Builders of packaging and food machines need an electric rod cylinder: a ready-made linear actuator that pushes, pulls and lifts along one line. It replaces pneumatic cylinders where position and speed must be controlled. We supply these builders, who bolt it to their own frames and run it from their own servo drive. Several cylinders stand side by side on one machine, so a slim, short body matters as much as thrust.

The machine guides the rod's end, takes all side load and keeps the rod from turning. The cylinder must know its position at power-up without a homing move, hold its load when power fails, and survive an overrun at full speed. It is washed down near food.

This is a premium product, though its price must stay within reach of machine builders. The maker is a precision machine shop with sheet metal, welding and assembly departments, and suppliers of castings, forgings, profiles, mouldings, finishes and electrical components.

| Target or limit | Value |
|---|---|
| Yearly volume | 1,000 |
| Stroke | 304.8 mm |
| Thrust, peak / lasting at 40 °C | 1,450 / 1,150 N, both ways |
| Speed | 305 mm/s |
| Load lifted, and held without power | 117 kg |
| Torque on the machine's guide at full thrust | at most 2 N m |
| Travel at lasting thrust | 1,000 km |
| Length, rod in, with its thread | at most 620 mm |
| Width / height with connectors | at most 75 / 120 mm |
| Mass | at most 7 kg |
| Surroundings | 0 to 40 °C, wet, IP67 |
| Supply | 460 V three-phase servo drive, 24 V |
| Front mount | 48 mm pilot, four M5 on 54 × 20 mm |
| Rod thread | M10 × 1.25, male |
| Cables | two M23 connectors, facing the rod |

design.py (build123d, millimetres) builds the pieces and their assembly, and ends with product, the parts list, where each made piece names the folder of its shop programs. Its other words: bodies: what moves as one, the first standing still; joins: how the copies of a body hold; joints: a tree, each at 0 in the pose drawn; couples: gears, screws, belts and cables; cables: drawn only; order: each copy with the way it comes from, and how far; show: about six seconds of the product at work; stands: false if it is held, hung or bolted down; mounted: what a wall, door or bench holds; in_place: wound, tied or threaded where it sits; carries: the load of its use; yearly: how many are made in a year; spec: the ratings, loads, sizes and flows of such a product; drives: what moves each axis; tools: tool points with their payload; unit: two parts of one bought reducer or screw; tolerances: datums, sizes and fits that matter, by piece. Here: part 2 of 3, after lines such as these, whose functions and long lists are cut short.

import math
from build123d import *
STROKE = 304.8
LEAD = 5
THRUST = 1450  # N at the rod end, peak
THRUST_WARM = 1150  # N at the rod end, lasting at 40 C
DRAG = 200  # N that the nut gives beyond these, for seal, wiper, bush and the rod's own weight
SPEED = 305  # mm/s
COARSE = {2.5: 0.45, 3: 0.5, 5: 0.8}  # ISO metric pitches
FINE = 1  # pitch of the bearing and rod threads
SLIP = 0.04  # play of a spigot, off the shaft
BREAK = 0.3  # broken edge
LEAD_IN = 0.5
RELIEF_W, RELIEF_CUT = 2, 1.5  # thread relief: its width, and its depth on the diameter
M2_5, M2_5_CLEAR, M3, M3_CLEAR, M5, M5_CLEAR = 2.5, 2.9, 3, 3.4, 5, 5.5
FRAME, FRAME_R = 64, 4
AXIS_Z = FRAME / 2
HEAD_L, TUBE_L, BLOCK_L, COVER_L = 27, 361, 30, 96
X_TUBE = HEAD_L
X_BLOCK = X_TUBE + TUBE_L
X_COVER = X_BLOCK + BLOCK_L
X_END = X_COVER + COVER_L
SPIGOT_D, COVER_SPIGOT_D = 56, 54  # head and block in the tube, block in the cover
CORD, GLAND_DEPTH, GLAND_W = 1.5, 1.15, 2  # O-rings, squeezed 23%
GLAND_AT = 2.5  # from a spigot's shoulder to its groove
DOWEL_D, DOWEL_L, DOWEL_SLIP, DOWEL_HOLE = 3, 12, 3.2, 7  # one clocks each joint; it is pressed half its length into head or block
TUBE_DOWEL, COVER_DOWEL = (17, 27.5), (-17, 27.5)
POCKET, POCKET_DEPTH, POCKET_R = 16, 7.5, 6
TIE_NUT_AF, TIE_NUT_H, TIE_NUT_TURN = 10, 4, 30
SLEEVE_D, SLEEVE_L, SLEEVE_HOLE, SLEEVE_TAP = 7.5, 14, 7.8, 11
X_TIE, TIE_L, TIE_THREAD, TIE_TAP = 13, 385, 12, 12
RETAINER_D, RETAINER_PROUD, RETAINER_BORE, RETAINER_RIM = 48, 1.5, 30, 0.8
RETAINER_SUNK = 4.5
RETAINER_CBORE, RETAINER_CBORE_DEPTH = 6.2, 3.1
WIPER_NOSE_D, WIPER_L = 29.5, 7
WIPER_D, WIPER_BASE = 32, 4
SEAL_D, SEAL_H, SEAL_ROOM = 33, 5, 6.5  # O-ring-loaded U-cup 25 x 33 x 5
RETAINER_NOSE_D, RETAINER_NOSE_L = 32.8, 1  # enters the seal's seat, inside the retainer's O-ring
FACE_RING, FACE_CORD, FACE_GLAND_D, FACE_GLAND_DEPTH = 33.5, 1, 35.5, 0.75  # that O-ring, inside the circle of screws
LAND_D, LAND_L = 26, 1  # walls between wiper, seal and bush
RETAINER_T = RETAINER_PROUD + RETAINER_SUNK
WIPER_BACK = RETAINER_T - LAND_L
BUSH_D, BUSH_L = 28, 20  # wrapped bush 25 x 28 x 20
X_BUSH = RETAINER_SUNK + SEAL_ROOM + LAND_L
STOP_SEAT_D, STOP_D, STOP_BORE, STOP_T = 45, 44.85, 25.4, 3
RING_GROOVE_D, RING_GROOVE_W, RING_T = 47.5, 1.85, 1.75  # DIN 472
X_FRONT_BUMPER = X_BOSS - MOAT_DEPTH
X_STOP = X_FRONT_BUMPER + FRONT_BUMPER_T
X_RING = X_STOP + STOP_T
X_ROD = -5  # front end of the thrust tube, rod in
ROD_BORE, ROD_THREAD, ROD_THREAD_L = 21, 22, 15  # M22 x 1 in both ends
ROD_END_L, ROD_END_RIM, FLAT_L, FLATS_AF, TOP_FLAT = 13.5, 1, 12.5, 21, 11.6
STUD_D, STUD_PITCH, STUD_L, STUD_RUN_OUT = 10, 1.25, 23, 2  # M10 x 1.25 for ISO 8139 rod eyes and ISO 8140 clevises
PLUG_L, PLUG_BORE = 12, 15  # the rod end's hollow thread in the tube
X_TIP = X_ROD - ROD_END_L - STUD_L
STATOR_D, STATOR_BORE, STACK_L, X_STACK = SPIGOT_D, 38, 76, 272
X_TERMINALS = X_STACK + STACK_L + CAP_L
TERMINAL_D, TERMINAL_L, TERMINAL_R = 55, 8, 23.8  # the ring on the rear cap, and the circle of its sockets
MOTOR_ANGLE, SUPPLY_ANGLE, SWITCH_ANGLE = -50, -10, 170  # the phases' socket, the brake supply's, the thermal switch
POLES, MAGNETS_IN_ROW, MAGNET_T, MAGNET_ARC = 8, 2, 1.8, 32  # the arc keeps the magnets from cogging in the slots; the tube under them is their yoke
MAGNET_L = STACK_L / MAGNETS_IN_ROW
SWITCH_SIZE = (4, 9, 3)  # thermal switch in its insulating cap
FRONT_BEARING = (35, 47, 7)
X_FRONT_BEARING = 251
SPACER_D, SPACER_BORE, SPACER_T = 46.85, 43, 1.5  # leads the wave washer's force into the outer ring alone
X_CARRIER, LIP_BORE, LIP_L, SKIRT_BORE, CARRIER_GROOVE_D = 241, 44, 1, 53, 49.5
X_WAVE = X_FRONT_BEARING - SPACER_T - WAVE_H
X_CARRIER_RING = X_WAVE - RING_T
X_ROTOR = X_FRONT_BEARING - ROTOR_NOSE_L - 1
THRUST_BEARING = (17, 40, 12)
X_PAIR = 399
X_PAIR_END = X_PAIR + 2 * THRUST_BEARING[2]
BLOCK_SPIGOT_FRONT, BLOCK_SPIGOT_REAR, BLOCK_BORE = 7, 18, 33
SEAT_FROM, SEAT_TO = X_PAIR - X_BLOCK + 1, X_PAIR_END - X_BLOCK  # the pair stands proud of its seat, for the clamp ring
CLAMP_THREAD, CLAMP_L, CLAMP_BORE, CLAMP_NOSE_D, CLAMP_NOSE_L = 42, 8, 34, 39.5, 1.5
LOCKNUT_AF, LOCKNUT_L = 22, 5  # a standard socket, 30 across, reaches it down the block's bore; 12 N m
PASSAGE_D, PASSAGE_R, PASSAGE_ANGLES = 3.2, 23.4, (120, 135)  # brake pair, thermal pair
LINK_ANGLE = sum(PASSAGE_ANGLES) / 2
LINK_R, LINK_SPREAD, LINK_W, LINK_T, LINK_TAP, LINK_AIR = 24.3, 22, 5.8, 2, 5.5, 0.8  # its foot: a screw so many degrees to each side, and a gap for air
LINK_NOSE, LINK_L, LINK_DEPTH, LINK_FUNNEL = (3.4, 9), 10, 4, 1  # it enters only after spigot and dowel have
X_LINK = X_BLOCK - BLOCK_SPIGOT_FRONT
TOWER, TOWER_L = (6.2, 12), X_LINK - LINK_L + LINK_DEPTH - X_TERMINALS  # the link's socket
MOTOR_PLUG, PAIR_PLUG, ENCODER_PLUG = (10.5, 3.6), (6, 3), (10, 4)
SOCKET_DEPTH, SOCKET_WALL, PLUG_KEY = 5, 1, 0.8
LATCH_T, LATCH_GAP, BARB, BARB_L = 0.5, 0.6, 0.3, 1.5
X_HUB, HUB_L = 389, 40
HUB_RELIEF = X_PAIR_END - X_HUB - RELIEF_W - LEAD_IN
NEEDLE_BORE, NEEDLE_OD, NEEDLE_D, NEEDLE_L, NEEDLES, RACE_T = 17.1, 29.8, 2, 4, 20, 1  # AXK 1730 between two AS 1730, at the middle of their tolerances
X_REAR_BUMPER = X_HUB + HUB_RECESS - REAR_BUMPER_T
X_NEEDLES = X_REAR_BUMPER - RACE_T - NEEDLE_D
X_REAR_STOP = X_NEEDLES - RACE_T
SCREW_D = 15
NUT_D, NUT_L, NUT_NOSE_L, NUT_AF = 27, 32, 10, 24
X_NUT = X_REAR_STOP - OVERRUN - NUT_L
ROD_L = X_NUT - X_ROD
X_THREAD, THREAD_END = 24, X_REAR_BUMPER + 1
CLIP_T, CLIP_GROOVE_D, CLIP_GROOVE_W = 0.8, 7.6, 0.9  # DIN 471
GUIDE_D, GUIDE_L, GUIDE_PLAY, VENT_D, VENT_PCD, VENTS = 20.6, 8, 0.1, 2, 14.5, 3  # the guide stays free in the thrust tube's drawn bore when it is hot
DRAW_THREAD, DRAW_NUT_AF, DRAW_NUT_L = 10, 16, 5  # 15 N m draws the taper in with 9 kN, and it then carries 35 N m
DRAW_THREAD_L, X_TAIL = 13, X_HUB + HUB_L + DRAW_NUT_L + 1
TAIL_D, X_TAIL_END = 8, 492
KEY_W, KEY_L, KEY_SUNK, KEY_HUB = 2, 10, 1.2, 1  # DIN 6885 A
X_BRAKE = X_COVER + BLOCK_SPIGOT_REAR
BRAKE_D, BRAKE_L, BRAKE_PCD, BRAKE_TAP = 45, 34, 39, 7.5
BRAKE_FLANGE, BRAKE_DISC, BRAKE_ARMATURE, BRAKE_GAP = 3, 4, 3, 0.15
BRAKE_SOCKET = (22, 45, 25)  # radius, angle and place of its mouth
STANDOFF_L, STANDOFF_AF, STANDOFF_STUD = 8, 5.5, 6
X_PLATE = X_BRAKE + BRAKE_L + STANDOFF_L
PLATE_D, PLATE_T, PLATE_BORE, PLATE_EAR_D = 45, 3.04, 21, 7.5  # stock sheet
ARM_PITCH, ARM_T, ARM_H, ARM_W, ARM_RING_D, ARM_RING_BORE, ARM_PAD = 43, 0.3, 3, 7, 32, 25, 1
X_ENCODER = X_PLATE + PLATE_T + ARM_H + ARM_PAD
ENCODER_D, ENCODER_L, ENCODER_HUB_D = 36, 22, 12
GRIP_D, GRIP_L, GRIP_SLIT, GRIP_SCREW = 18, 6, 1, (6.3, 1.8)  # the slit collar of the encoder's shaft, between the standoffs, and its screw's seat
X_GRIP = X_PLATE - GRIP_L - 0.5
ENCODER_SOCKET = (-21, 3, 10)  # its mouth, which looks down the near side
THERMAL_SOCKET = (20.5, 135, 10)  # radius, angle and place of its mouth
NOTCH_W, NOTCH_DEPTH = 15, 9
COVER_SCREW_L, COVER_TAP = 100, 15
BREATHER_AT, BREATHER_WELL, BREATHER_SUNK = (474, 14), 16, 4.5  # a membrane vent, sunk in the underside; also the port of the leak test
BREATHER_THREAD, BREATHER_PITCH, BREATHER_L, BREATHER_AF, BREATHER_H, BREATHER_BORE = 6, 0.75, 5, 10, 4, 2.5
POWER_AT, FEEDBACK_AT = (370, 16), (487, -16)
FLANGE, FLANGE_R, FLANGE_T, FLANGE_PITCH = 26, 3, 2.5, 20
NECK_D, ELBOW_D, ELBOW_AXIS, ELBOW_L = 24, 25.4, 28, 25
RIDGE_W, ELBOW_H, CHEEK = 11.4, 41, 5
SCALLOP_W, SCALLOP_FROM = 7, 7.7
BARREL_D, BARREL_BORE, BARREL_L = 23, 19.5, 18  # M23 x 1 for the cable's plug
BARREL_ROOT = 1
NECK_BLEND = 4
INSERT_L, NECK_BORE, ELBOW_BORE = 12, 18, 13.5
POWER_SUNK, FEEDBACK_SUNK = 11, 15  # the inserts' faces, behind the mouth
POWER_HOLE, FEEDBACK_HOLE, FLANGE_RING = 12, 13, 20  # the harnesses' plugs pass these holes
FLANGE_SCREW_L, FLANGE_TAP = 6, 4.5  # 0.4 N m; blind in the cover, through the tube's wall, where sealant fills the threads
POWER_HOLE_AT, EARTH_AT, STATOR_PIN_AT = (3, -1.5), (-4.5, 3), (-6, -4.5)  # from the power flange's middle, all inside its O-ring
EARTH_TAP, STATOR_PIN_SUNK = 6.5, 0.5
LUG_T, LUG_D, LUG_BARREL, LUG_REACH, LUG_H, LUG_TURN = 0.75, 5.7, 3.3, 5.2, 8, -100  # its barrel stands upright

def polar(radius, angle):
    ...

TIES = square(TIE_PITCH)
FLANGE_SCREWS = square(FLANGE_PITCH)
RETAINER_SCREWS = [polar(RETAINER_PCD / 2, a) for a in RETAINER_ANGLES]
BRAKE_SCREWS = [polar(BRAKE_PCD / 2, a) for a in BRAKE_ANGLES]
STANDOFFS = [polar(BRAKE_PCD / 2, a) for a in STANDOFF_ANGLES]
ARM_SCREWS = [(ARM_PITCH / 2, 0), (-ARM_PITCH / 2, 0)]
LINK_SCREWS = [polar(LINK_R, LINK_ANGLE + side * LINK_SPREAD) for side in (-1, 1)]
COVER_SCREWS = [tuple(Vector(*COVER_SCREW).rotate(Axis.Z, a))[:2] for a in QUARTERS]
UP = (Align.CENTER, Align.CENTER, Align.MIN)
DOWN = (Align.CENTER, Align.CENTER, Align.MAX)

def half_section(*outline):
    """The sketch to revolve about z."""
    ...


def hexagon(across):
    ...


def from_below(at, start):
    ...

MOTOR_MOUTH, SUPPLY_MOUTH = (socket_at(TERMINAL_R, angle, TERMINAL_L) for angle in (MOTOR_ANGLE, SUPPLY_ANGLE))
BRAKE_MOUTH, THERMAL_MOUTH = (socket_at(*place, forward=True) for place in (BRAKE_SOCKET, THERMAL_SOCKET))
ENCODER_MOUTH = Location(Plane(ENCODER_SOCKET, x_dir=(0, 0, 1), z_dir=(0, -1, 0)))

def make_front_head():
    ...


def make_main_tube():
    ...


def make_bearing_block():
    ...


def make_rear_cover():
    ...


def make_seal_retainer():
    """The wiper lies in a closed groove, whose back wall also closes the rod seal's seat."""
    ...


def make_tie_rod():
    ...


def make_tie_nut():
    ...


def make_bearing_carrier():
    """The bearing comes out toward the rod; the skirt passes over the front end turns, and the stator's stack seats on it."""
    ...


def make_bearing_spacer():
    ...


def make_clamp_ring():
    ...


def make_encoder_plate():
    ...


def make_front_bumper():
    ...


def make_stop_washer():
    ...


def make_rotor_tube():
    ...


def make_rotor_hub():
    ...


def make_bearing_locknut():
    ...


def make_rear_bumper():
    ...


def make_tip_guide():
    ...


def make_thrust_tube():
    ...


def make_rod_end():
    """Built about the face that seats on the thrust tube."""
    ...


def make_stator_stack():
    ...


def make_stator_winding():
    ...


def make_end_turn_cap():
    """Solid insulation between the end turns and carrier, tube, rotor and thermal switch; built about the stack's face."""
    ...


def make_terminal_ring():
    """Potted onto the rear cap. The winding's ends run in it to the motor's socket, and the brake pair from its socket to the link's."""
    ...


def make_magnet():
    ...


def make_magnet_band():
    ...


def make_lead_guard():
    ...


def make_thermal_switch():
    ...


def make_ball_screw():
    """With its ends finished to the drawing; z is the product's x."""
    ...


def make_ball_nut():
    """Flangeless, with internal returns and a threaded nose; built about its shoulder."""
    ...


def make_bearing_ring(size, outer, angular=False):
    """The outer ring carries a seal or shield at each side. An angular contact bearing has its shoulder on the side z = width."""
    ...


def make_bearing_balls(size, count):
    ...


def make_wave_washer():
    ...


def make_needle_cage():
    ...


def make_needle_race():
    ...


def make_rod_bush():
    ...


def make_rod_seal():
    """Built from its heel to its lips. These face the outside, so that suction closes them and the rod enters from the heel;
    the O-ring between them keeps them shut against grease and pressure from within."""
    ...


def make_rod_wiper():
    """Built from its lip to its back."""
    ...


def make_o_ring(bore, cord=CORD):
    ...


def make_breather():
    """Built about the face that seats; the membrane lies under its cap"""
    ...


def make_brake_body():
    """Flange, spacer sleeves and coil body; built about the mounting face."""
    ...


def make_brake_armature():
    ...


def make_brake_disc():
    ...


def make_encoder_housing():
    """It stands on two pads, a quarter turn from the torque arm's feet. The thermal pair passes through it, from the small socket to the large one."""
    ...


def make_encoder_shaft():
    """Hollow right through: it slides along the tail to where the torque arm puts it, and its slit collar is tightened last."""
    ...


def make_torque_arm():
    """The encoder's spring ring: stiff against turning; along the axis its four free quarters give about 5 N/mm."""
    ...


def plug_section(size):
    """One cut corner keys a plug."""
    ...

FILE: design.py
def make_plug(size):
    """Built about its socket's mouth: half of it stands out as a grip, with the latch's free end."""
    side = size[0] / 2
    with BuildPart() as plug:
        extrude(plug_section(size), amount=SOCKET_DEPTH, both=True)
        with Locations((side - LATCH_T, 0, SOCKET_DEPTH)):
            Box(LATCH_GAP, size[1], 2 * SOCKET_DEPTH - LATCH_T, align=(Align.MAX, Align.CENTER, Align.MAX), mode=Mode.SUBTRACT)
        with BuildSketch(Plane.XZ):
            Polygon((side, -SOCKET_WALL), (side, -SOCKET_WALL - BARB_L), (side + BARB, -SOCKET_WALL), align=None)
        extrude(amount=size[1] / 2, both=True)
    return plug.part


def make_link_plug():
    """Built about the block's axis, on the spigot's end, with its nose at +x."""
    with BuildPart() as plug:
        with BuildSketch():
            SlotArc(CenterArc((0, 0), LINK_R, -LINK_SPREAD, 2 * LINK_SPREAD), LINK_W)
            with Locations([polar(LINK_R, side * LINK_SPREAD) for side in (-1, 1)]):
                Circle(M2_5_CLEAR / 2, mode=Mode.SUBTRACT)
        extrude(amount=-LINK_T)
        with Locations((TERMINAL_R, 0)):
            Box(*LINK_NOSE, LINK_L, align=DOWN)
            Box(2 * LINK_W, LINK_NOSE[1], LINK_AIR, align=DOWN, mode=Mode.SUBTRACT)
        chamfer(plug.edges().group_by(Axis.Z)[0], LEAD_IN)
    return plug.part


def make_connector_shell():
    """Built about the middle of its flange's underside, with the barrel toward -x."""
    r, mouth = ELBOW_D / 2, -ELBOW_L - BARREL_L
    with BuildPart() as shell:
        with BuildSketch(Plane.YZ.offset(-ELBOW_L)):  # round back with a flat ridge, and upright cheeks
            with Locations((0, ELBOW_AXIS)):
                Circle(r)
                Rectangle(ELBOW_D, CHEEK, align=(Align.CENTER, Align.MAX))
                Rectangle(RIDGE_W, ELBOW_H - ELBOW_AXIS, align=(Align.CENTER, Align.MIN))
                with Locations((0, -CHEEK)):
                    Polygon((-r, 0), (-RIDGE_W / 2, CHEEK - r), (RIDGE_W / 2, CHEEK - r), (r, 0), align=None)
        extrude(amount=ELBOW_L + r)
        with BuildSketch():  # the heel is rounded
            Rectangle(ELBOW_D, 2 * ELBOW_D, align=(Align.MIN, Align.CENTER))
            Circle(r + 0.1, mode=Mode.SUBTRACT)
        extrude(amount=ELBOW_H, mode=Mode.SUBTRACT)
        revolve(half_section(  # the neck swells into the cheeks
            (0, 0), (NECK_D, 0), (NECK_D, ELBOW_AXIS - CHEEK - NECK_BLEND), (ELBOW_D - 0.1, ELBOW_AXIS - CHEEK), (0, ELBOW_AXIS - CHEEK)))
        with BuildSketch():  # scallops over the screws
            for x, y in FLANGE_SCREWS:
                with Locations((x, math.copysign(SCALLOP_FROM + SCALLOP_W, y))):
                    SlotOverall(2 * SCALLOP_W, SCALLOP_W, rotation=90)
        extrude(amount=ELBOW_H, mode=Mode.SUBTRACT)
        with BuildSketch():
            RectangleRounded(FLANGE, FLANGE, FLANGE_R)
            with Locations(FLANGE_SCREWS):
                Circle(M2_5_CLEAR / 2, mode=Mode.SUBTRACT)
        extrude(amount=FLANGE_T)
        with BuildSketch(Plane.YZ.offset(mouth)):
            with Locations((0, ELBOW_AXIS)):
                Circle(BARREL_D / 2)
        extrude(amount=BARREL_L)
        chamfer(shell.edges().group_by(Axis.X)[0], LEAD_IN)
        with Locations(Location((-ELBOW_L, 0, ELBOW_AXIS), (0, -90, 0))):  # the barrel's root
            Cone(BARREL_D / 2 + BARREL_ROOT, BARREL_D / 2, BARREL_ROOT, align=UP)
        with BuildSketch(Plane.YZ.offset(mouth)):  # the insert's seat
            with Locations((0, ELBOW_AXIS)):
                Circle(BARREL_BORE / 2)
        extrude(amount=FEEDBACK_SUNK + INSERT_L, mode=Mode.SUBTRACT)
        chamfer(shell.edges().group_by(Axis.X)[0].sort_by(SortBy.RADIUS)[0], BREAK)
        with BuildSketch(Plane.YZ.offset(mouth)):  # the leads' way
            with Locations((0, ELBOW_AXIS)):
                Circle(ELBOW_BORE / 2)
        extrude(amount=-mouth, mode=Mode.SUBTRACT)
        Cylinder(NECK_BORE / 2, ELBOW_AXIS + ELBOW_BORE / 2 - 1, align=UP, mode=Mode.SUBTRACT)
        ring = FLANGE_RING + CORD
        revolve(half_section((ring - GLAND_W, 0), (ring + GLAND_W, 0), (ring + GLAND_W, GLAND_DEPTH), (ring - GLAND_W, GLAND_DEPTH)), mode=Mode.SUBTRACT)
    return shell.part


def make_connector_insert(sunk, pins):
    """Insulator and pins (diameter, length, places), in the shell's coordinates."""
    face = Plane((sunk - ELBOW_L - BARREL_L, 0, ELBOW_AXIS), x_dir=(0, 1, 0), z_dir=(1, 0, 0))
    with BuildPart() as insert:
        with BuildSketch(face):
            Circle(BARREL_BORE / 2)
        extrude(amount=FEEDBACK_SUNK + INSERT_L - sunk)
        for d, length, places in pins:
            with BuildSketch(face):
                with Locations(places):
                    Circle(d / 2)
            extrude(amount=-length)
    return insert.part


POWER_PINS = [(2, 10.5, [polar(6, a) for a in (20, 67, 113, 160)]), (1, 10.5, [(0, 0), *[polar(6.5, a) for a in (215, 252, 288, 325)]])]
FEEDBACK_PINS = [(1, 8, [(0, 0), *[polar(3.3, 72 * k) for k in range(5)], *[polar(6.7, 360 / 11 * k) for k in range(11)]])]


# ---------------------------------------------------------------- bought: small parts

def make_cap_screw(thread, length):
    """ISO 4762."""
    head, key = {M2_5: (4.5, 2), M3: (5.5, 2.5), M5: (8.5, 4)}[thread]
    with BuildPart() as screw:
        revolve(half_section((0, -length), (thread, -length, 0.12 * thread), (thread, 0), (head, 0), (head, thread, 0.1 * thread), (0, thread)))
        with BuildSketch(Plane.XY.offset(thread)):
            RegularPolygon(key / 2, 6, major_radius=False)
        extrude(amount=-0.55 * thread, mode=Mode.SUBTRACT)
    return screw.part


def make_draw_nut():
    """ISO 4035, with a fine thread."""
    with BuildPart() as nut:
        extrude(hexagon(DRAW_NUT_AF), amount=DRAW_NUT_L)
        revolve(half_section((DRAW_THREAD, 0), (DRAW_NUT_AF + 3, 0, 1.4), (DRAW_NUT_AF + 3, DRAW_NUT_L, 1.4), (DRAW_THREAD, DRAW_NUT_L)), mode=Mode.INTERSECT)
    return nut.part


def make_standoff():
    with BuildPart() as standoff:
        with BuildSketch():
            RegularPolygon(STANDOFF_AF / 2, 6, major_radius=False, rotation=30)
        extrude(amount=STANDOFF_L)
        revolve(half_section((0, 0), (0, -STANDOFF_STUD), (M3, -STANDOFF_STUD, BREAK), (M3, 0)))
        with Locations((0, 0, STANDOFF_L)):
            Hole(M3 / 2, STANDOFF_STUD)
    return standoff.part


def make_dowel():
    """ISO 2338."""
    with BuildPart() as dowel:
        Cylinder(DOWEL_D / 2, DOWEL_L, align=UP)
        chamfer(dowel.edges().filter_by(GeomType.CIRCLE), BREAK)
    return dowel.part


def make_key():
    with BuildPart() as key:
        with BuildSketch():
            SlotOverall(KEY_L, KEY_W)
        extrude(amount=KEY_W)
        ends = key.edges().group_by(Axis.Z)
        chamfer(ends[0] + ends[-1], 0.2)
    return key.part


def make_circlip():
    inner, wide, lug, gap = CLIP_GROOVE_D / 2, 1.5, 3.2, 1.8
    with BuildPart() as clip:
        with BuildSketch():
            with Locations((0, 0.2 * wide)):
                Circle(inner + 0.8 * wide)
            Rectangle(gap + 4.8, inner + lug, align=(Align.CENTER, Align.MAX))
            Circle(inner + lug, mode=Mode.INTERSECT)
            Circle(inner, mode=Mode.SUBTRACT)
            Rectangle(gap, inner + lug, align=(Align.CENTER, Align.MAX), mode=Mode.SUBTRACT)
            with Locations((-2.1, -5.4), (2.1, -5.4)):  # for the pliers
                Circle(0.6, mode=Mode.SUBTRACT)
        extrude(amount=CLIP_T)
    return clip.part


def make_bore_circlip(groove_d, wide, lug, gap):
    """DIN 472."""
    outer, hole = groove_d / 2, 2.5
    reach, across = outer - lug + hole, gap / 2 + hole
    turn = math.asin(across / reach)
    with BuildPart() as clip:
        with BuildSketch() as flat:
            Circle(outer + wide)
            with Locations((0, -0.2 * wide)):
                Circle(outer - 0.8 * wide, mode=Mode.SUBTRACT)
            with Locations(Rot(0, 0, math.degrees(turn))):
                with Locations((-gap / 4, -outer)):
                    Rectangle(2 * hole + gap / 2, 2 * lug)
            mirror(about=Plane.YZ)
            Circle(outer, mode=Mode.INTERSECT)
            Rectangle(gap, 2 * outer, align=(Align.CENTER, Align.MAX), mode=Mode.SUBTRACT)
            fillet(flat.vertices(), 0.2 * wide)
            with Locations([(side * across, -reach * math.cos(turn)) for side in (-1, 1)]):  # for the pliers
                Circle(hole / 2, mode=Mode.SUBTRACT)
        extrude(amount=RING_T)
    return clip.part


def make_earth_lug():
    bend, wide = LUG_REACH - LUG_BARREL / 2, 0.85 * LUG_BARREL
    with BuildPart() as lug:
        with BuildSketch():
            Circle(LUG_D / 2)
            Rectangle(bend, wide, align=(Align.MIN, Align.CENTER))
            Circle(M3_CLEAR / 2, mode=Mode.SUBTRACT)
        extrude(amount=LUG_T)
        with Locations((bend + LUG_T / 2 - 0.05, 0)):
            Box(LUG_T, wide, LUG_H / 2 + LUG_T, align=UP)
        with BuildSketch(Plane.XY.offset(LUG_H)):
            with Locations((LUG_REACH, 0)):
                Circle(LUG_BARREL / 2)
                Circle(LUG_BARREL / 2 - LUG_T, mode=Mode.SUBTRACT)
        extrude(amount=-LUG_H / 2)
    return lug.part


# ---------------------------------------------------------------- placing

def on_axis(x, at=(0, 0), turn=0):
    """A piece's place, x from the front face and (across, up) from the centre line."""
    return Location(Plane((x, at[0], AXIS_Z + at[1]), x_dir=(0, 1, 0), z_dir=(1, 0, 0))) * Rot(0, 0, turn)


def reversed_at(x, at=(0, 0), turn=0):
    """The same, with the piece's z toward the rod."""
    return on_axis(x, at, turn) * Rot(180, 0, 0)


def on_top(at, offset=(0, 0), high=0):
    return Location((at[0] + offset[0], at[1] + offset[1], FRAME + high))


if __name__ == "__main__":
    tie_rod, tie_nut, magnet, standoff, shell = make_tie_rod(), make_tie_nut(), make_magnet(), make_standoff(), make_connector_shell()
    arm_screw, earth_screw, plate_screw, screw, brake_screw = (make_cap_screw(M3, length) for length in (4, 6, 8, 10, 40))
    small_screw, cover_screw = make_cap_screw(M2_5, FLANGE_SCREW_L), make_cap_screw(M5, COVER_SCREW_L)
    dowel, cap, race, pair_plug = make_dowel(), make_end_turn_cap(), make_needle_race(), make_plug(PAIR_PLUG)
    housing_ring, flange_ring = make_o_ring(SPIGOT_D - 2 * CORD), make_o_ring(FLANGE_RING)
    thrust_outer, thrust_inner = make_bearing_ring(THRUST_BEARING, True, angular=True), make_bearing_ring(THRUST_BEARING, False)
    thrust_balls = make_bearing_balls(THRUST_BEARING, 11)
    pair = [on_axis(X_PAIR), reversed_at(X_PAIR_END)]
    connectors = (POWER_AT, FEEDBACK_AT)
    gland_middle = GLAND_AT + GLAND_W / 2
    assembly = Compound(children=[
        on_axis(0) * make_front_head(),  # Front head-1
        on_axis(X_TUBE) * make_main_tube(),  # Main tube-1
        on_axis(X_BLOCK) * make_bearing_block(),  # Bearing block-1
        on_axis(X_COVER) * make_rear_cover(),  # Rear cover-1
        *[on_axis(X_TIE, at) * tie_rod for at in TIES],  # Tie rod
        *[on_axis(POCKET_DEPTH - TIE_NUT_H, at, TIE_NUT_TURN) * tie_nut for at in TIES],  # Tie nut
        *[on_axis(X_END - NOTCH_DEPTH, at) * cover_screw for at in COVER_SCREWS],  # Cover screw
        *[on_axis(x - DOWEL_L / 2, at) * dowel for x, at in ((X_TUBE, TUBE_DOWEL), (X_BLOCK, TUBE_DOWEL), (X_COVER, COVER_DOWEL))],  # Dowel
        on_top(POWER_AT, STATOR_PIN_AT, -DOWEL_L - STATOR_PIN_SUNK) * dowel,  # Stator pin-1
        on_axis(0) * from_below(BREATHER_AT, 0) * Pos(0, 0, -BREATHER_SUNK) * make_breather(),  # Breather-1
        *[on_axis(x) * housing_ring for x in (X_TUBE + gland_middle, X_BLOCK - gland_middle)],  # Tube O-ring
        on_axis(X_COVER + gland_middle) * make_o_ring(COVER_SPIGOT_D - 2 * CORD),  # Cover O-ring-1
        on_axis(-RETAINER_PROUD) * make_seal_retainer(),  # Seal retainer-1
        *[reversed_at(RETAINER_CBORE_DEPTH - RETAINER_PROUD, at) * screw for at in RETAINER_SCREWS],  # Retainer screw, thread lock
        on_axis(RETAINER_SUNK - LAND_L - WIPER_L) * make_rod_wiper(),  # Rod wiper-1
        on_axis(RETAINER_SUNK + FACE_GLAND_DEPTH / 2) * make_o_ring(FACE_RING, FACE_CORD),  # Retainer O-ring-1
        reversed_at(X_BUSH - LAND_L) * make_rod_seal(),  # Rod seal-1
        on_axis(X_BUSH) * make_rod_bush(),  # Rod bush-1
        on_axis(X_FRONT_BUMPER) * make_front_bumper(),  # Front bumper-1
        on_axis(X_STOP) * make_stop_washer(),  # Stop washer-1
        on_axis(X_RING + RING_GROOVE_W - RING_T) * make_bore_circlip(RING_GROOVE_D, 4.3, 6.2, 7),  # Stop circlip-1
        on_axis(X_ROD) * make_rod_end(),  # Rod end-1
        on_axis(X_ROD) * make_thrust_tube(),  # Thrust tube-1
        on_axis(X_NUT) * make_ball_nut(),  # Ball nut-1
        on_axis(0) * make_ball_screw(),  # Ball screw-1
        on_axis(X_THREAD - GUIDE_L + GUIDE_PLAY / 2) * make_tip_guide(),  # Tip guide-1
        on_axis(X_THREAD - GUIDE_L - CLIP_GROOVE_W) * make_circlip(),  # Guide circlip-1
        on_axis(X_STACK) * make_stator_stack(),  # Stator stack-1
        on_axis(X_STACK) * make_stator_winding(),  # Stator winding-1
        *[place * cap for place in (reversed_at(X_STACK), on_axis(X_STACK + STACK_L))],  # End turn cap
        on_axis(X_TERMINALS) * make_terminal_ring(),  # Terminal ring-1
        on_axis(X_TERMINALS, polar(PASSAGE_R, SWITCH_ANGLE), SWITCH_ANGLE) * make_thermal_switch(),  # Thermal switch-1
        on_axis(X_STACK + STACK_L) * make_lead_guard(),  # Lead guard-1
        on_axis(X_ROTOR) * make_rotor_tube(),  # Rotor tube-1
        *[on_axis(X_STACK + k * MAGNET_L, turn=360 / POLES * pole) * magnet for k in range(MAGNETS_IN_ROW) for pole in range(POLES)],  # Rotor magnet
        on_axis(X_STACK) * make_magnet_band(),  # Magnet band-1
        on_axis(X_HUB) * make_rotor_hub(),  # Rotor hub-1
        on_axis(X_REAR_BUMPER) * make_rear_bumper(),  # Rear bumper-1
        on_axis(X_NEEDLES) * make_needle_cage(),  # Stop needle cage-1
        *[on_axis(x) * race for x in (X_REAR_STOP, X_NEEDLES + NEEDLE_D)],  # Stop needle race
        on_axis(X_CARRIER) * make_bearing_carrier(),  # Bearing carrier-1
        on_axis(X_CARRIER_RING) * make_bore_circlip(CARRIER_GROOVE_D, 4.4, 6.4, 7.3),  # Carrier circlip-1
        on_axis(X_WAVE, turn=30) * make_wave_washer(),  # Wave washer-1
        on_axis(X_FRONT_BEARING - SPACER_T) * make_bearing_spacer(),  # Bearing spacer-1
        on_axis(X_FRONT_BEARING) * make_bearing_ring(FRONT_BEARING, True),  # Front bearing outer ring-1
        on_axis(X_FRONT_BEARING) * make_bearing_ring(FRONT_BEARING, False),  # Front bearing inner ring-1
        on_axis(X_FRONT_BEARING) * make_bearing_balls(FRONT_BEARING, 20),  # Front bearing balls-1
        *[place * thrust_outer for place in pair],  # Thrust bearing outer ring
        *[place * thrust_inner for place in pair],  # Thrust bearing inner ring
        *[place * thrust_balls for place in pair],  # Thrust bearing balls
        on_axis(X_PAIR - CLAMP_L) * make_clamp_ring(),  # Clamp ring-1
        on_axis(X_PAIR_END) * make_bearing_locknut(),  # Bearing locknut-1
        on_axis(X_HUB + HUB_L) * make_draw_nut(),  # Draw nut, thread lock-1
        Location((X_BRAKE + BRAKE_FLANGE + KEY_L / 2, 0, AXIS_Z + TAIL_D / 2 - KEY_SUNK)) * make_key(),  # Brake key-1
        on_axis(X_BRAKE) * make_brake_body(),  # Brake body-1
        on_axis(X_BRAKE + BRAKE_FLANGE) * make_brake_disc(),  # Brake disc-1
        on_axis(X_BRAKE + BRAKE_FLANGE + BRAKE_DISC) * make_brake_armature(),  # Brake armature-1
        *[on_axis(X_BRAKE + BRAKE_L, at) * brake_screw for at in BRAKE_SCREWS],  # Brake screw, thread lock
        *[on_axis(X_BRAKE + BRAKE_L, at) * standoff for at in STANDOFFS],  # Standoff, thread lock
        on_axis(X_PLATE) * make_encoder_plate(),  # Encoder plate-1
        *[on_axis(X_PLATE + PLATE_T, at) * plate_screw for at in STANDOFFS],  # Plate screw, thread lock
        on_axis(X_PLATE + PLATE_T) * make_torque_arm(),  # Encoder torque arm-1
        *[on_axis(X_PLATE + PLATE_T + ARM_T, at) * arm_screw for at in ARM_SCREWS],  # Arm screw, thread lock
        on_axis(X_ENCODER) * make_encoder_housing(),  # Encoder housing-1
        on_axis(X_GRIP) * make_encoder_shaft(),  # Encoder shaft-1
        on_axis(X_GRIP + GRIP_L / 2, GRIP_SCREW) * Rot(-90, 0, 0) * small_screw,  # Encoder screw, thread lock-1
        on_axis(X_ENCODER) * ENCODER_MOUTH * make_plug(ENCODER_PLUG),  # Encoder plug-1
        on_axis(X_TERMINALS) * MOTOR_MOUTH * make_plug(MOTOR_PLUG),  # Motor plug-1
        on_axis(X_TERMINALS) * SUPPLY_MOUTH * pair_plug,  # Brake supply plug-1
        on_axis(X_BRAKE) * BRAKE_MOUTH * pair_plug,  # Brake plug-1
        on_axis(X_ENCODER) * THERMAL_MOUTH * pair_plug,  # Thermal plug-1
        on_axis(X_LINK, turn=LINK_ANGLE) * make_link_plug(),  # Link plug-1
        *[reversed_at(X_LINK - LINK_T, at) * small_screw for at in LINK_SCREWS],  # Link screw, thread lock
        on_top(POWER_AT, EARTH_AT) * Rot(0, 0, LUG_TURN) * make_earth_lug(),  # Earth lug-1
        on_top(POWER_AT, EARTH_AT, LUG_T) * earth_screw,  # Earth screw, thread lock-1
        on_top(POWER_AT) * shell,  # Power connector-1
        on_top(POWER_AT) * make_connector_insert(POWER_SUNK, POWER_PINS),  # Power insert-1
        on_top(FEEDBACK_AT) * shell,  # Feedback connector-1
        on_top(FEEDBACK_AT) * make_connector_insert(FEEDBACK_SUNK, FEEDBACK_PINS),  # Feedback insert-1
        *[on_top(at, high=GLAND_DEPTH / 2) * flange_ring for at in connectors],  # Connector O-ring
        *[on_top(at, offset, FLANGE_T) * small_screw for at in connectors for offset in FLANGE_SCREWS],  # Connector screw, thread lock
    ])


# ---------------------------------------------------------------- product

def made(name, material, finish, **more):
    return {name: {"folder": name.lower().replace(" ", "_"), "material": material, "finish": finish, **more}}


def bought(name, material, finish, grams, **more):
    return {"bought": name, "material": material, "finish": finish, "grams": grams, **more}


def thread(male, d, pitch, start, end, at=(0, 0)):
    return {"male": male, "d": d, "pitch": pitch, "from": [*at, start], "to": [*at, end]}


def copies(name, count, first=1):
    return [f"{name}-{k}" for k in range(first, first + count)]


def bearing(name, k):
    return [f"{name} bearing {part}-{k}" for part in ("outer ring", "inner ring", "balls")]


def put(names, way, travel):
    return {"put": [names] if isinstance(names, str) else names, "from": way, "travel": travel}


def fit(d, z, size, position=None, ra=0.8):
    return {"at": [d / 2, 0, z], "size": size, "ra": ra, **({"position": position} if position else {})}


def spigot(d, z, way, size):
    """Both lands of a spigot whose shoulder lies at z, and the root of its O-ring's groove."""
    lands = [fit(d - SLIP, z + way * at, size) for at in (GLAND_AT / 2, GLAND_AT + GLAND_W + 1)]
    return [*lands, fit(d - 2 * GLAND_DEPTH, z + way * (GLAND_AT + GLAND_W / 2), "h9", ra=1.6)]


def dowel_hole(at, z, pressed=True):
    return {"at": [*at, z], "d": DOWEL_D if pressed else DOWEL_SLIP, "size": [-0.01, 0] if pressed else "H11", "position": 0.05 if pressed else 0.1}


def shoulder(d, z):
    """A face in the chain that sets the wave washer's height."""
    return {"at": [d / 2, 0, z], "place": 0.1}


def toleranced(datums, *features):
    return {"general": "ISO 2768-mK", "datums": [list(point) for point in datums], "features": list(features)}


def lead(d, finish, *points):
    """A wire that stands still in the housing; points are (x, y, height above the axis) with a direction."""
    return {"d": d, "finish": finish, "through": [["frame", [x, y, AXIS_Z + up], way] for (x, y, up), way in points]}


FRONT, REAR, ABOVE, BELOW = [-1, 0, 0], [1, 0, 0], [0, 0, 1], [0, 0, -1]
# Stator, magnets, ball screw, brake, encoder, plugs and wiper are ordered to these sizes and ratings, which are estimates and no catalogue's
MOTOR = ("frameless servo motor stator 56 x 76, 12 slots, 8 poles, 460 V, 1.5 N m, 4.5 N m peak, 1.2 A, 3660 rpm, "
         "class F, potted in 1 mm end caps, with terminal ring, tested at 4 kV")
BALL_SCREW = f"ball screw and flangeless nut 15 x 5, thread {THREAD_END - X_THREAD:g} long, C7, 9.8 kN, ends finished to drawing"
BRAKE = "spring-applied brake 1.6 N m, 24 V, 0.4 A, bore 8, 45 x 34, flange"
ENCODER = "multi-turn absolute encoder 36 mm, 128 sin/cos, 4096 turns, 7 to 12 V, hollow shaft 8 with clamp collar, spring ring for 0.5 mm of end play"
RADIAL = "thin section ball bearing 61807-2Z, 35 x 47 x 7"  # greased for life
ANGULAR = "angular contact ball bearing 7203 B-2RS, 17 x 40 x 12, 40 degrees, sealed, greased for life, matched for back to back"
POWER = "M23 right-angle power connector, 9 pins, 630 V, 20 A, IP67"
FEEDBACK = "M23 right-angle signal connector, 17 pins, 125 V, 7 A, IP67"
WHITE = "#f3f3f3 paint"  # food-grade epoxy
STAINLESS = {"material": "stainless steel 304", "finish": "stainless steel"}
FKM = {"material": "rubber FKM", "finish": "black rubber"}
MAGNETS = copies("Rotor magnet", POLES * MAGNETS_IN_ROW)
STATOR = ["Stator stack-1", "Stator winding-1", *copies("End turn cap", 2), "Terminal ring-1"]
NEEDLE_BEARING = ["Stop needle race-1", "Stop needle cage-1", "Stop needle race-2"]

# Supply rails; the servo drive, its fuses, its 24 V supply and the stop circuit stand in the machine's cabinet.
# Each connector comes with its harness and plugs, and the block carries a third harness; no lead is threaded through a closed room.
#   Motor: 460 V three-phase from the drive, 1.2 A lasting, 3.5 A peak; power pins A, B, C; three leads of 0.5 mm2 to the motor plug.
#   Earth: power pin D; a lead of 0.75 mm2 to a toothed lug on a bare spot of the main tube, inside the flange's O-ring. The connectors are
#     bonded by their bare pads, head, block and cover by their bare end faces under 10 kN, and the stack by the bare carrier on which it seats.
#   Brake: 24 V, 0.4 A from the drive's brake output, which has the varistor; power pins F, G; supply plug, terminal ring, link, the block's upper passage, brake plug.
#   Encoder: 9 V, 60 mA from the drive, with sine, cosine and data pairs; feedback pins; a ten-core lead with a keyed plug.
#   Thermal switch: normally closed, on the drive's 24 V input, 10 mA; link, the block's lower passage, thermal plug, the encoder's lead, feedback pins 13, 14.
#     Its own cap and the winding's lie between it and the 460 V; its leads and the brake's are insulated for 600 V.
#   Stop: the drive's two-channel safe torque off cuts the motor, and the brake closes as its 24 V drops.
PIN_Z = FRAME / 2 + ELBOW_AXIS
INSERT_BACK = FEEDBACK_SUNK + INSERT_L - ELBOW_L - BARREL_L
CORE_D, CORE_APART, CORE_TURN = 1.2, 0.85, 1.6  # the cores of a pair, and how far each lies from its middle, in mm and in degrees
X_PLUGS = X_TERMINALS + TERMINAL_L + SOCKET_DEPTH  # the tails of motor plug and supply plug
RISER = 45  # the angle at which the power harness leaves the ring room for its hole


def along(x, radius, angle, way=REAR):
    """A point of a lead that runs along the axis."""
    return (x, *polar(radius, angle)), way


def around(x, radius, angle, turn=1, rise=0):
    """A point of a lead that runs round the axis."""
    return along(x, radius, angle, [rise, *polar(1, angle + 90 * turn)])

def to_pin(at, x, y, high, bend):
    """A lead's way up a connector's neck and forward to the back of its insert."""
    return [((x, y, PIN_Z + high - bend), ABOVE), ((x - bend, y, PIN_Z + high), FRONT), ((at[0] + INSERT_BACK, y, PIN_Z + high), FRONT)]


def power_lead(d, colour, angle, radius, x, x_neck, high):
    """From a plug on the terminal ring, round the lead guard and up to the power insert."""
    bend = x - X_PLUGS
    level, y = angle + math.degrees(bend / radius), polar(radius, RISER)[0] - 2
    return lead(d, colour, along(X_PLUGS, TERMINAL_R, angle), around(x, radius, level), *([around(x, radius, 0)] if level < 0 else []),
                around(x_neck, radius, RISER), ((x_neck, y, polar(radius, RISER)[1] + 5), ABOVE), *to_pin(POWER_AT, x_neck, y, high, 9 + high))


def phase_lead(colour, k):
    return power_lead(1.6, colour, MOTOR_ANGLE + 7 * k, TERMINAL_R + 2.3 * k, X_PLUGS + 7, POWER_AT[0] + 3.5, 3)


def supply_lead(colour, side):
    return power_lead(CORE_D, colour, SUPPLY_ANGLE + side * CORE_TURN, TERMINAL_R + side * CORE_APART, X_PLUGS + 4.5, POWER_AT[0] + 1, 0.5)


def earth_lead():
    """Half a turn of slack in the neck lets the connector stand aside while the lug is screwed down."""
    x, y = (a + b + c for a, b, c in zip(POWER_AT, EARTH_AT, polar(LUG_REACH, LUG_TURN)))
    coil = [((POWER_AT[0] + polar(7, a)[0], POWER_AT[1] + polar(7, a)[1], FRAME / 2 + high), [*polar(1, a + 90), rise])
            for a, high, rise in ((-100, 18, 0.6), (0, 22, 0.25), (90, 24.5, 0.25))]
    return lead(1.8, "green plastic", ((x, y, FRAME / 2 + LUG_H), ABOVE), *coil, ((POWER_AT[0] - 10, POWER_AT[1] + 4, PIN_Z - 1.5), FRONT),
                ((POWER_AT[0] + INSERT_BACK, POWER_AT[1] + 4, PIN_Z - 1.5), FRONT))


def switch_lead(side):
    radius, x = PASSAGE_R + side * CORE_APART, X_TERMINALS + TERMINAL_L
    return lead(CORE_D, "white plastic", along(X_TERMINALS + SWITCH_SIZE[2], radius, SWITCH_ANGLE), along(x, radius, SWITCH_ANGLE),
                around(x + 4.5, radius, SWITCH_ANGLE - 11, -1), around(x + 4.5, radius, LINK_ANGLE + math.degrees(math.asin(TOWER[1] / 2 / radius)), -1))


def through_block(angle):
    return [along(x, PASSAGE_R, angle) for x in (X_LINK - LINK_AIR, X_BRAKE)]


def brake_lead(colour, side):
    (radius, angle, mouth), turn, x = BRAKE_SOCKET, side * CORE_TURN, X_BRAKE + 7 + side * CORE_APART
    beside = PASSAGE_R + 0.6
    return lead(CORE_D, colour, *through_block(PASSAGE_ANGLES[0] + turn), *[around(x, beside, a, -1) for a in (PASSAGE_ANGLES[0] - 17, angle + 17)],
                along(X_BRAKE + 14, beside, angle + turn), along(X_BRAKE + mouth - SOCKET_DEPTH, radius + 0.8, angle + turn))


def thermal_lead(side):
    (radius, angle, mouth), turn = THERMAL_SOCKET, side * CORE_TURN
    return lead(CORE_D, "white plastic", *through_block(angle + turn), along(X_BRAKE + 8, PASSAGE_R + 0.4, angle + turn),
                along(X_PLATE + PLATE_T, PASSAGE_R + 0.2, angle + turn), along(X_ENCODER + mouth - SOCKET_DEPTH, radius + 0.5, angle + turn))


def encoder_lead():
    """Its loop round the encoder is long enough for the plug to be mated in the open, with the cover drawn back."""
    (y, up, mouth), radius, x = ENCODER_SOCKET, ENCODER_D / 2 + 3.5, FEEDBACK_AT[0] + 1
    start, rise, riser = X_ENCODER + mouth, -0.08, FEEDBACK_AT[1] - 2.5
    loop = [around(start + (x - start) * k / 5, radius, 227 + 47 * k, rise=rise if 0 < k < 5 else 0) for k in range(6)]
    return lead(3.5, "grey plastic", ((start, y, up - SOCKET_DEPTH), BELOW), *loop, ((x, riser, FRAME / 2), ABOVE), *to_pin(FEEDBACK_AT, x, riser, 1, 12))


product = {
    "name": "Electric rod cylinder with hollow-rotor servo motor",
    "yearly": 1000,
    "pieces": {
        **made("Front head", "aluminium 6061-T6", WHITE),
        **made("Main tube", "aluminium 6063-T6", WHITE),
        **made("Bearing block", "aluminium 6061-T6", WHITE, threads=[thread(False, CLAMP_THREAD, FINE, -BLOCK_SPIGOT_FRONT, SEAT_FROM - RELIEF_W)]),
        **made("Rear cover", "aluminium 6061-T6", WHITE),
        **made("Seal retainer", "stainless steel 303", "stainless steel"),
        **made("Tie rod", "stainless steel 304", "stainless steel", threads=[thread(True, M5, COARSE[M5], 0, TIE_THREAD), thread(True, M5, COARSE[M5], TIE_L - TIE_THREAD, TIE_L)]),
        **made("Tie nut", "stainless steel 303", "stainless steel", threads=[thread(False, M5, COARSE[M5], TIE_NUT_H + SLEEVE_L, TIE_NUT_H + SLEEVE_L - SLEEVE_TAP)]),
        **made("Thrust tube", "stainless steel 304", "stainless steel", threads=[thread(False, ROD_THREAD, FINE, 0, ROD_THREAD_L), thread(False, ROD_THREAD, FINE, ROD_L, ROD_L - ROD_THREAD_L)]),
        **made("Rod end", "stainless steel 303", "stainless steel", threads=[thread(True, ROD_THREAD, FINE, RELIEF_W, PLUG_L), thread(True, STUD_D, STUD_PITCH, -ROD_END_L - STUD_L, -ROD_END_L - STUD_RUN_OUT)]),
        **made("Rotor tube", "structural steel S355", "steel"),
        **made("Rotor hub", "alloy steel 42CrMo4", "steel", threads=[thread(True, THRUST_BEARING[0], FINE, HUB_RELIEF + RELIEF_W, HUB_L)]),
        **made("Clamp ring", "steel C45", "blackened steel", threads=[thread(True, CLAMP_THREAD, FINE, 0, CLAMP_L - CLAMP_NOSE_L)]),
        **made("Bearing locknut", "steel C45", "blackened steel", threads=[thread(False, THRUST_BEARING[0], FINE, 0, LOCKNUT_L)]),
        **made("Bearing carrier", "aluminium 6061-T6", "aluminium"),
        **made("Bearing spacer", "steel C45", "blackened steel"),
        **made("Encoder plate", "aluminium 5052-H32", "aluminium"),
        **made("Tip guide", "acetal (POM)", "white plastic"),
        **made("Front bumper", "TPU", "#c8963c plastic"),
        **made("Stop washer", "alloy steel 42CrMo4", "blackened steel"),
        **made("Rear bumper", "TPU", "#c8963c plastic"),
        "Stator stack": bought(MOTOR, "laminated silicon steel", "steel", 500),
        "Stator winding": bought(MOTOR, "copper, potted", "copper", 200),
        "End turn cap": bought(MOTOR, "PPS-GF40", "black plastic", 5.5),
        "Terminal ring": bought(MOTOR, "PPS-GF40", "black plastic", 15),
        "Thermal switch": bought("winding thermal switch, normally closed, 130 C, 500 V, 2.5 A, in a cap of reinforced insulation tested at 3.75 kV", "PPS-GF40", "white plastic", 0.5),
        "Lead guard": bought("glass-epoxy insulating tube G11, 40 x 38, cut to 33, 155 C", "glass fibre in epoxy", "#d8c890 plastic", 7.5),
        "Rotor magnet": bought("neodymium arc magnet N38SH, 36.6 x 33 x 38, 32 degrees, nickel-plated", "neodymium", "nickel", 5),
        "Magnet band": bought("glass-fibre banding tape 0.2 mm, in epoxy", "glass fibre", "#d8c890 plastic", 3.3),
        "Ball screw": bought(BALL_SCREW, "bearing steel", "bright steel", 500, threads=[
            thread(True, SCREW_D, LEAD, X_THREAD, THREAD_END), thread(True, DRAW_THREAD, FINE, X_TAIL - DRAW_THREAD_L, X_TAIL)]),
        "Ball nut": bought(BALL_SCREW, "bearing steel", "grey steel", 109, threads=[thread(False, SCREW_D, LEAD, -NUT_NOSE_L, NUT_L), thread(True, ROD_THREAD, FINE, -NUT_NOSE_L, -RELIEF_W)]),
        "Front bearing outer ring": bought(RADIAL, "bearing steel", "ground steel", 14),
        "Front bearing inner ring": bought(RADIAL, "bearing steel", "ground steel", 11),
        "Front bearing balls": bought(RADIAL, "steel balls in a steel cage", "bright steel", 4),
        "Thrust bearing outer ring": bought(ANGULAR, "bearing steel", "ground steel", 33),
        "Thrust bearing inner ring": bought(ANGULAR, "bearing steel", "ground steel", 19),
        "Thrust bearing balls": bought(ANGULAR, "steel balls in a brass cage", "brass", 14),
        "Stop needle cage": bought("needle thrust cage AXK 1730, 17 x 30 x 2, 11 kN, 39 kN static", "bearing steel", "bright steel", 4),
        "Stop needle race": bought("thrust washer AS 1730, 17 x 30 x 1, hardened", "bearing steel", "ground steel", 3.6),
        "Wave washer": bought("wave spring washer for a 47 mm bore, 46.6 x 39.2 x 0.6, 90 N", "spring steel", "bright steel", 2.3, flexible=True),
        "Draw nut, thread lock": {"bought": "ISO4035 M10x1"},
        "Guide circlip": bought("shaft circlip DIN 471 8 x 0.8, groove 7.6 x 0.9", "spring steel", "blackened spring steel", 0.24, flexible=True),
        "Stop circlip": bought("bore circlip DIN 472 45 x 1.75, groove 47.5 x 1.85", "spring steel", "blackened spring steel", 6.2, flexible=True),
        "Carrier circlip": bought("bore circlip DIN 472 47 x 1.75, groove 49.5 x 1.85", "spring steel", "blackened spring steel", 6.7, flexible=True),
        "Rod bush": bought("wrapped composite bush 25 x 28 x 20", "mild steel strip with sintered bronze and PTFE lining", "bronze", 18.7),
        "Rod seal": bought("rod seal 25 x 33 x 5, polyurethane u-cup loaded by an O-ring, food grade", "polyurethane rubber 93 shore a", "blue rubber", 1.9),
        "Rod wiper": bought("rod wiper 25 x 32 x 4/7, polyurethane, food grade", "polyurethane rubber 93 shore a", "light grey rubber", 2),
        "Tube O-ring": {"bought": "ORING 53x1.5", **FKM},
        "Cover O-ring": {"bought": "ORING 51x1.5", **FKM},
        "Connector O-ring": {"bought": "ORING 20x1.5", **FKM},
        "Retainer O-ring": {"bought": "ORING 33.5x1", **FKM},
        "Breather": bought("screw-in membrane vent M6 x 0.75, ePTFE, with its seal, IP67 and IP69K, holds 0.6 bar of water", "stainless steel 316", "stainless steel", 3, threads=[
            thread(True, BREATHER_THREAD, BREATHER_PITCH, 0, -BREATHER_L)]),
        **{name: {"bought": "ISO2338 3x12", **STAINLESS} for name in ("Dowel", "Stator pin")},
        "Brake body": bought(BRAKE, "mild steel S235", "zinc steel", 250, threads=[thread(False, M3, COARSE[M3], BRAKE_L, BRAKE_L - BRAKE_TAP, at) for at in STANDOFFS]),
        "Brake armature": bought(BRAKE, "mild steel S235", "grey steel", 29),
        "Brake disc": bought(BRAKE, "steel hub, aluminium disc with linings", "black", 15),
        "Brake key": bought("parallel key DIN6885 A 2 x 2 x 10, steel C45", "steel C45", "bright steel", 0.3),
        "Standoff, thread lock": bought("male-female hexagon standoff M3 x 8 + 6, 5.5 across flats, brass", "brass", "brass", 1.8, threads=[
            thread(True, M3, COARSE[M3], 0, -STANDOFF_STUD), thread(False, M3, COARSE[M3], STANDOFF_L, STANDOFF_L - STANDOFF_STUD)]),
        "Encoder housing": bought(ENCODER, "aluminium", "aluminium", 50),
        "Encoder shaft": bought(ENCODER, "stainless steel", "stainless steel", 22, threads=[
            {"male": False, "d": M2_5, "pitch": COARSE[M2_5], "from": [GRIP_SCREW[0], -GRIP_SLIT / 2, GRIP_L / 2], "to": [GRIP_SCREW[0], -GRIP_L, GRIP_L / 2]}]),
        "Encoder torque arm": bought(ENCODER, "stainless spring steel 301", "stainless steel", 1.2),
        "Encoder plug": bought("keyed crimp plug with latch, 10 ways in two rows, 50 V, 1 A", "PA6", "white plastic", 0.5),
        "Motor plug": bought("keyed crimp plug with latch, 3 ways, each contact in its own cell, 600 V, 5 A", "PA6", "white plastic", 0.6),
        **{name + " plug": bought("keyed crimp plug with latch, 2 ways, 50 V, 2 A", "PA6", "white plastic", 0.2) for name in ("Brake supply", "Brake", "Thermal")},
        "Link plug": bought("blind-mate crimp plug with screw foot, 4 ways, floating 0.8 mm, 50 V, 2 A", "PA6", "white plastic", 0.8),
        "Earth lug": bought("bare crimp ring terminal M3, toothed, bent 90 degrees, 0.5-1.5 mm2", "copper, tinned", "tin", 0.5),
        "Power connector": bought(POWER, "zinc die casting, nickel-chrome plated", "chrome", 80),
        "Power insert": bought(POWER, "PA6 with plated brass pins", "light grey plastic", 12),
        "Feedback connector": bought(FEEDBACK, "zinc die casting, nickel-chrome plated", "chrome", 80),
        "Feedback insert": bought(FEEDBACK, "PA6 with plated brass pins", "dark grey plastic", 9),
        "Cover screw": {"bought": "ISO4762 M5x100", **STAINLESS},
        "Brake screw, thread lock": {"bought": "ISO4762 M3x40"},
        **{name + " screw, thread lock": {"bought": "ISO4762 " + size, **STAINLESS} for name, size in (
            ("Retainer", "M3x10"), ("Connector", "M2.5x6"), ("Link", "M2.5x6"), ("Encoder", "M2.5x6"), ("Plate", "M3x8"), ("Arm", "M3x4"), ("Earth", "M3x6"))},
    },
    "bodies": {
        "frame": ["Main tube-1"],
        "rod": ["Thrust tube-1", "Rod end-1", "Ball nut-1"],
        "rotor": ["Rotor tube-1", *MAGNETS, "Magnet band-1", "Rotor hub-1", "Rear bumper-1", *NEEDLE_BEARING, "Ball screw-1", "Tip guide-1", "Guide circlip-1",
                  *bearing("Front", 1)[1:], *bearing("Thrust", 1)[1:], *bearing("Thrust", 2)[1:], "Bearing locknut-1", "Draw nut, thread lock-1",
                  "Brake key-1", "Brake disc-1", "Encoder shaft-1", "Encoder screw, thread lock-1"],
    },
    "joins": [
        ["Stator stack-1", "Main tube-1", "glue"], ["Bearing carrier-1", "Main tube-1", "glue"], ["Thermal switch-1", "End turn cap-2", "glue"],
        ["Lead guard-1", "End turn cap-2", "glue"], ["Front bearing inner ring-1", "Rotor tube-1", "glue"],
        # Anaerobic compound locks the threads that the screw's reversing torque or the tie nuts would undo, and seals the rod end.
        ["Rod end-1", "Thrust tube-1", "glue"], ["Ball nut-1", "Thrust tube-1", "glue"], ["Clamp ring-1", "Bearing block-1", "glue"],
        ["Bearing locknut-1", "Rotor hub-1", "glue"], *[[name, "Bearing block-1", "glue"] for name in copies("Tie rod", 4)],
        *[[name, other, "glue"] for name in MAGNETS for other in ("Rotor tube-1", "Magnet band-1")],
        ["Rotor hub-1", "Rotor tube-1", "press"],  # with retaining compound
        ["Dowel-1", "Front head-1", "press"], ["Dowel-2", "Bearing block-1", "press"], ["Dowel-3", "Bearing block-1", "press"], ["Stator pin-1", "Main tube-1", "press"],
        # The bush is drawn as fitted, without its oversize; the two seals are held in grooves by their own oversize
        ["Rod bush-1", "Front head-1", "press"], ["Rod seal-1", "Front head-1", "press"], ["Rod wiper-1", "Seal retainer-1", "press"],
        ["Encoder shaft-1", "Ball screw-1", "clamp"],
        ["Motor plug-1", "Terminal ring-1", "snap"], ["Brake supply plug-1", "Terminal ring-1", "snap"], ["Brake plug-1", "Brake body-1", "snap"],
        ["Thermal plug-1", "Encoder housing-1", "snap"], ["Encoder plug-1", "Encoder housing-1", "snap"],
    ],
    "joints": [
        {"name": "stroke", "type": "slide", "on": "frame", "moves": "rod", "at": [X_BUSH + BUSH_L / 2, 0, AXIS_Z], "axis": FRONT, "range": [0, STROKE]},
        {"name": "rotor", "type": "hinge", "on": "frame", "moves": "rotor", "at": [(X_PAIR + X_PAIR_END) / 2, 0, AXIS_Z], "axis": REAR},
    ],
    "couples": [{"follows": "rotor", "drive": "stroke", "ratio": 360 / LEAD, "between": ["Ball screw-1", "Ball nut-1"], "unit": True}],
    # At the nut: the lasting force takes 1.2 of the motor's 1.5 N m. The drive limits the peak; the rest of the motor's torque speeds up the rotor.
    "drives": [{"joint": "stroke", "by": ["Stator stack-1", "Rotor tube-1"], "rated": THRUST_WARM + DRAG, "peak": THRUST + DRAG, "speed": SPEED, "brake": True}],
    "tools": [{"on": "Rod end-1", "at": [X_TIP, 0, AXIS_Z], "payload_kg": 117}],  # along the rod only: the machine's guides take side loads
    "cables": [
        phase_lead("brown plastic", -1), phase_lead("black plastic", 0), phase_lead("blue plastic", 1), earth_lead(),
        supply_lead("red plastic", -1), supply_lead("black plastic", 1), brake_lead("red plastic", -1), brake_lead("black plastic", 1),
        switch_lead(-1), switch_lead(1), thermal_lead(-1), thermal_lead(1), encoder_lead(),
    ],
    "order": [
        {"put": ["Bearing block-1"]},
        put("Dowel-2", FRONT, 10), put("Dowel-3", REAR, 10),
        put(bearing("Thrust", 2), FRONT, 50), put(bearing("Thrust", 1), FRONT, 40), put("Clamp ring-1", FRONT, 25),
        put("Tube O-ring-2", FRONT, 10), put("Cover O-ring-1", REAR, 20),
        # The link's four leads go through the block in the open, and their contacts are then clipped into brake plug and thermal plug.
        put("Link plug-1", FRONT, 10), put(copies("Link screw, thread lock", 2), FRONT, 10),
        # The magnets are bonded in a comb that spaces them, clocked by the peg slots; the banded rotor is then balanced.
        {"group": "rotor", "steps": [
            {"put": ["Rotor tube-1"]}, put(MAGNETS[:POLES], REAR, 130), put(MAGNETS[POLES:], REAR, 90), {"put": ["Magnet band-1"], "in_place": "wound"},
            *[put(name, REAR, 25) for name in (*NEEDLE_BEARING, "Rear bumper-1")], put("Rotor hub-1", REAR, 10)]},
        put("@rotor", FRONT, 55), put("Bearing locknut-1", REAR, 20),
        {"group": "screw", "steps": [
            {"put": ["Ball screw-1", "Ball nut-1"]}, put("Tip guide-1", FRONT, 15), put("Guide circlip-1", FRONT, 5), put("Thrust tube-1", FRONT, ROD_L)]},
        put("@screw", FRONT, 255), put("Draw nut, thread lock-1", REAR, 65),
        put(copies("Tie rod", 4), FRONT, 15),
        {"group": "stator", "steps": [
            {"put": ["Main tube-1"]},
            {"group": "carrier", "steps": [
                {"put": ["Bearing carrier-1"]}, put(bearing("Front", 1), FRONT, 20), put("Bearing spacer-1", FRONT, 15), put("Wave washer-1", FRONT, 10),
                put("Carrier circlip-1", FRONT, 10)]},
            put("@carrier", REAR, 150),
            {"group": "winding", "steps": [{"put": STATOR}, put("Thermal switch-1", REAR, 15)]},
            put("@winding", REAR, 130), put("Stator pin-1", ABOVE, 15),
            # The power harness drops through its hole, and is plugged in through the tube's open mouth before the guard goes in.
            put("Connector O-ring-1", ABOVE, 5), put("Earth lug-1", ABOVE, 10), put("Earth screw, thread lock-1", ABOVE, 10),
            put(["Power connector-1", "Power insert-1"], ABOVE, 15), put(copies("Connector screw, thread lock", 4), ABOVE, 45),
            put(["Motor plug-1", "Brake supply plug-1"], REAR, 30), put("Lead guard-1", REAR, 45)]},
        # Block and tube stand in line on a guide fixture, which bears the magnets' pull.
        put("@stator", FRONT, 400),
        {"group": "head", "steps": [
            {"put": ["Front head-1"]}, put("Dowel-1", REAR, 25), put("Rod bush-1", REAR, 35), put("Front bumper-1", REAR, 20), put("Stop washer-1", REAR, 10),
            put("Stop circlip-1", REAR, 10), put("Tube O-ring-1", REAR, 20),
            put("Rod seal-1", FRONT, 15), put("Retainer O-ring-1", FRONT, 10),
            {"group": "retainer", "steps": [{"put": ["Seal retainer-1"]}, put("Rod wiper-1", FRONT, 10)]},
            put("@retainer", FRONT, 10), put(copies("Retainer screw, thread lock", 3), FRONT, 15)]},
        put("@head", FRONT, 55), put(copies("Tie nut", 4), FRONT, 25), put("Rod end-1", FRONT, 15),
        put("Brake key-1", ABOVE, 5), put(["Brake body-1", "Brake armature-1", "Brake disc-1"], REAR, 60), put(copies("Brake screw, thread lock", 3), REAR, 45),
        {"put": ["Brake plug-1"], "path": [[-SOCKET_DEPTH - 0.5, 0, 0], [0, *polar(15, BRAKE_SOCKET[1])]]},
        put(copies("Standoff, thread lock", 3), REAR, 10), put("Encoder plate-1", REAR, 20), put(copies("Plate screw, thread lock", 3), REAR, 10),
        put(["Encoder housing-1", "Encoder shaft-1", "Encoder torque arm-1"], REAR, 25), put(copies("Arm screw, thread lock", 2), REAR, 35),
        put("Encoder screw, thread lock-1", ABOVE, 30),
        {"put": ["Thermal plug-1"], "path": [[-SOCKET_DEPTH - 0.5, 0, 0], [0, *polar(15, THERMAL_SOCKET[1])]]},
        put("Encoder plug-1", BELOW, 25),
        {"group": "cover", "steps": [
            {"put": ["Rear cover-1"]}, put("Breather-1", BELOW, 15), put("Connector O-ring-2", ABOVE, 5),
            put(["Feedback connector-1", "Feedback insert-1"], ABOVE, 10), put(copies("Connector screw, thread lock", 4, 5), ABOVE, 45)]},
        put("@cover", REAR, 95), put(copies("Cover screw", 4), REAR, 105),
    ],
    "show": [
        {"move": {"stroke": STROKE}, "seconds": 1.5}, {"move": {"stroke": STROKE / 2}, "seconds": 0.9}, {"move": {"stroke": STROKE}, "seconds": 0.9},
        {"move": {"stroke": 0}, "seconds": 2.5},
    ],
    "carries": [{"on": ["Rod end-1"], "newtons": THRUST, "way": REAR}],
    "stands": False,
    "mounted": ["Front head-1"],
    "spec": {
        "size": [X_END - X_TIP, FRAME, FRAME + ELBOW_H],
        "grams": 5200,
        "volts": 460, "ip": 67, "rpm": 60 * SPEED / LEAD, "use": "wet", "celsius": [0, 40],
        "mates": [["Rod end-1", "M10x1.25"]],
        "loads": [{"on": "Rod end-1", "newtons": THRUST, "way": way, "at": [X_TIP, 0, AXIS_Z]} for way in (FRONT, REAR)],
    },
    "tolerances": {
        "Front head": toleranced(
            [(FRAME / 2 - 2, 0, HEAD_L), (SPIGOT_D / 2, 0, HEAD_L + 8)], *spigot(SPIGOT_D, HEAD_L, 1, "js6"),
            fit(BUSH_D, X_BUSH + BUSH_L / 2, "H7", 0.02), fit(SEAL_D, RETAINER_SUNK + SEAL_H / 2, "H9", 0.05), fit(RETAINER_D, RETAINER_SUNK / 2, "H8", ra=1.6),
            fit(STOP_SEAT_D, X_STOP + 1, "H9", ra=1.6), fit(RING_GROOVE_D, X_RING + 1, "H12", ra=3.2), dowel_hole(TUBE_DOWEL, HEAD_L - DOWEL_D)),
        "Seal retainer": toleranced(
            [(RETAINER_D / 2 - 1, 0, RETAINER_T), (RETAINER_D / 2, 0, RETAINER_T / 2)], fit(RETAINER_D - SLIP, RETAINER_T / 2, "js8", ra=1.6),
            fit(WIPER_D, WIPER_BACK - WIPER_BASE / 2, "H9", ra=1.6), fit(RETAINER_NOSE_D, RETAINER_T + BREAK, "js11", ra=1.6)),
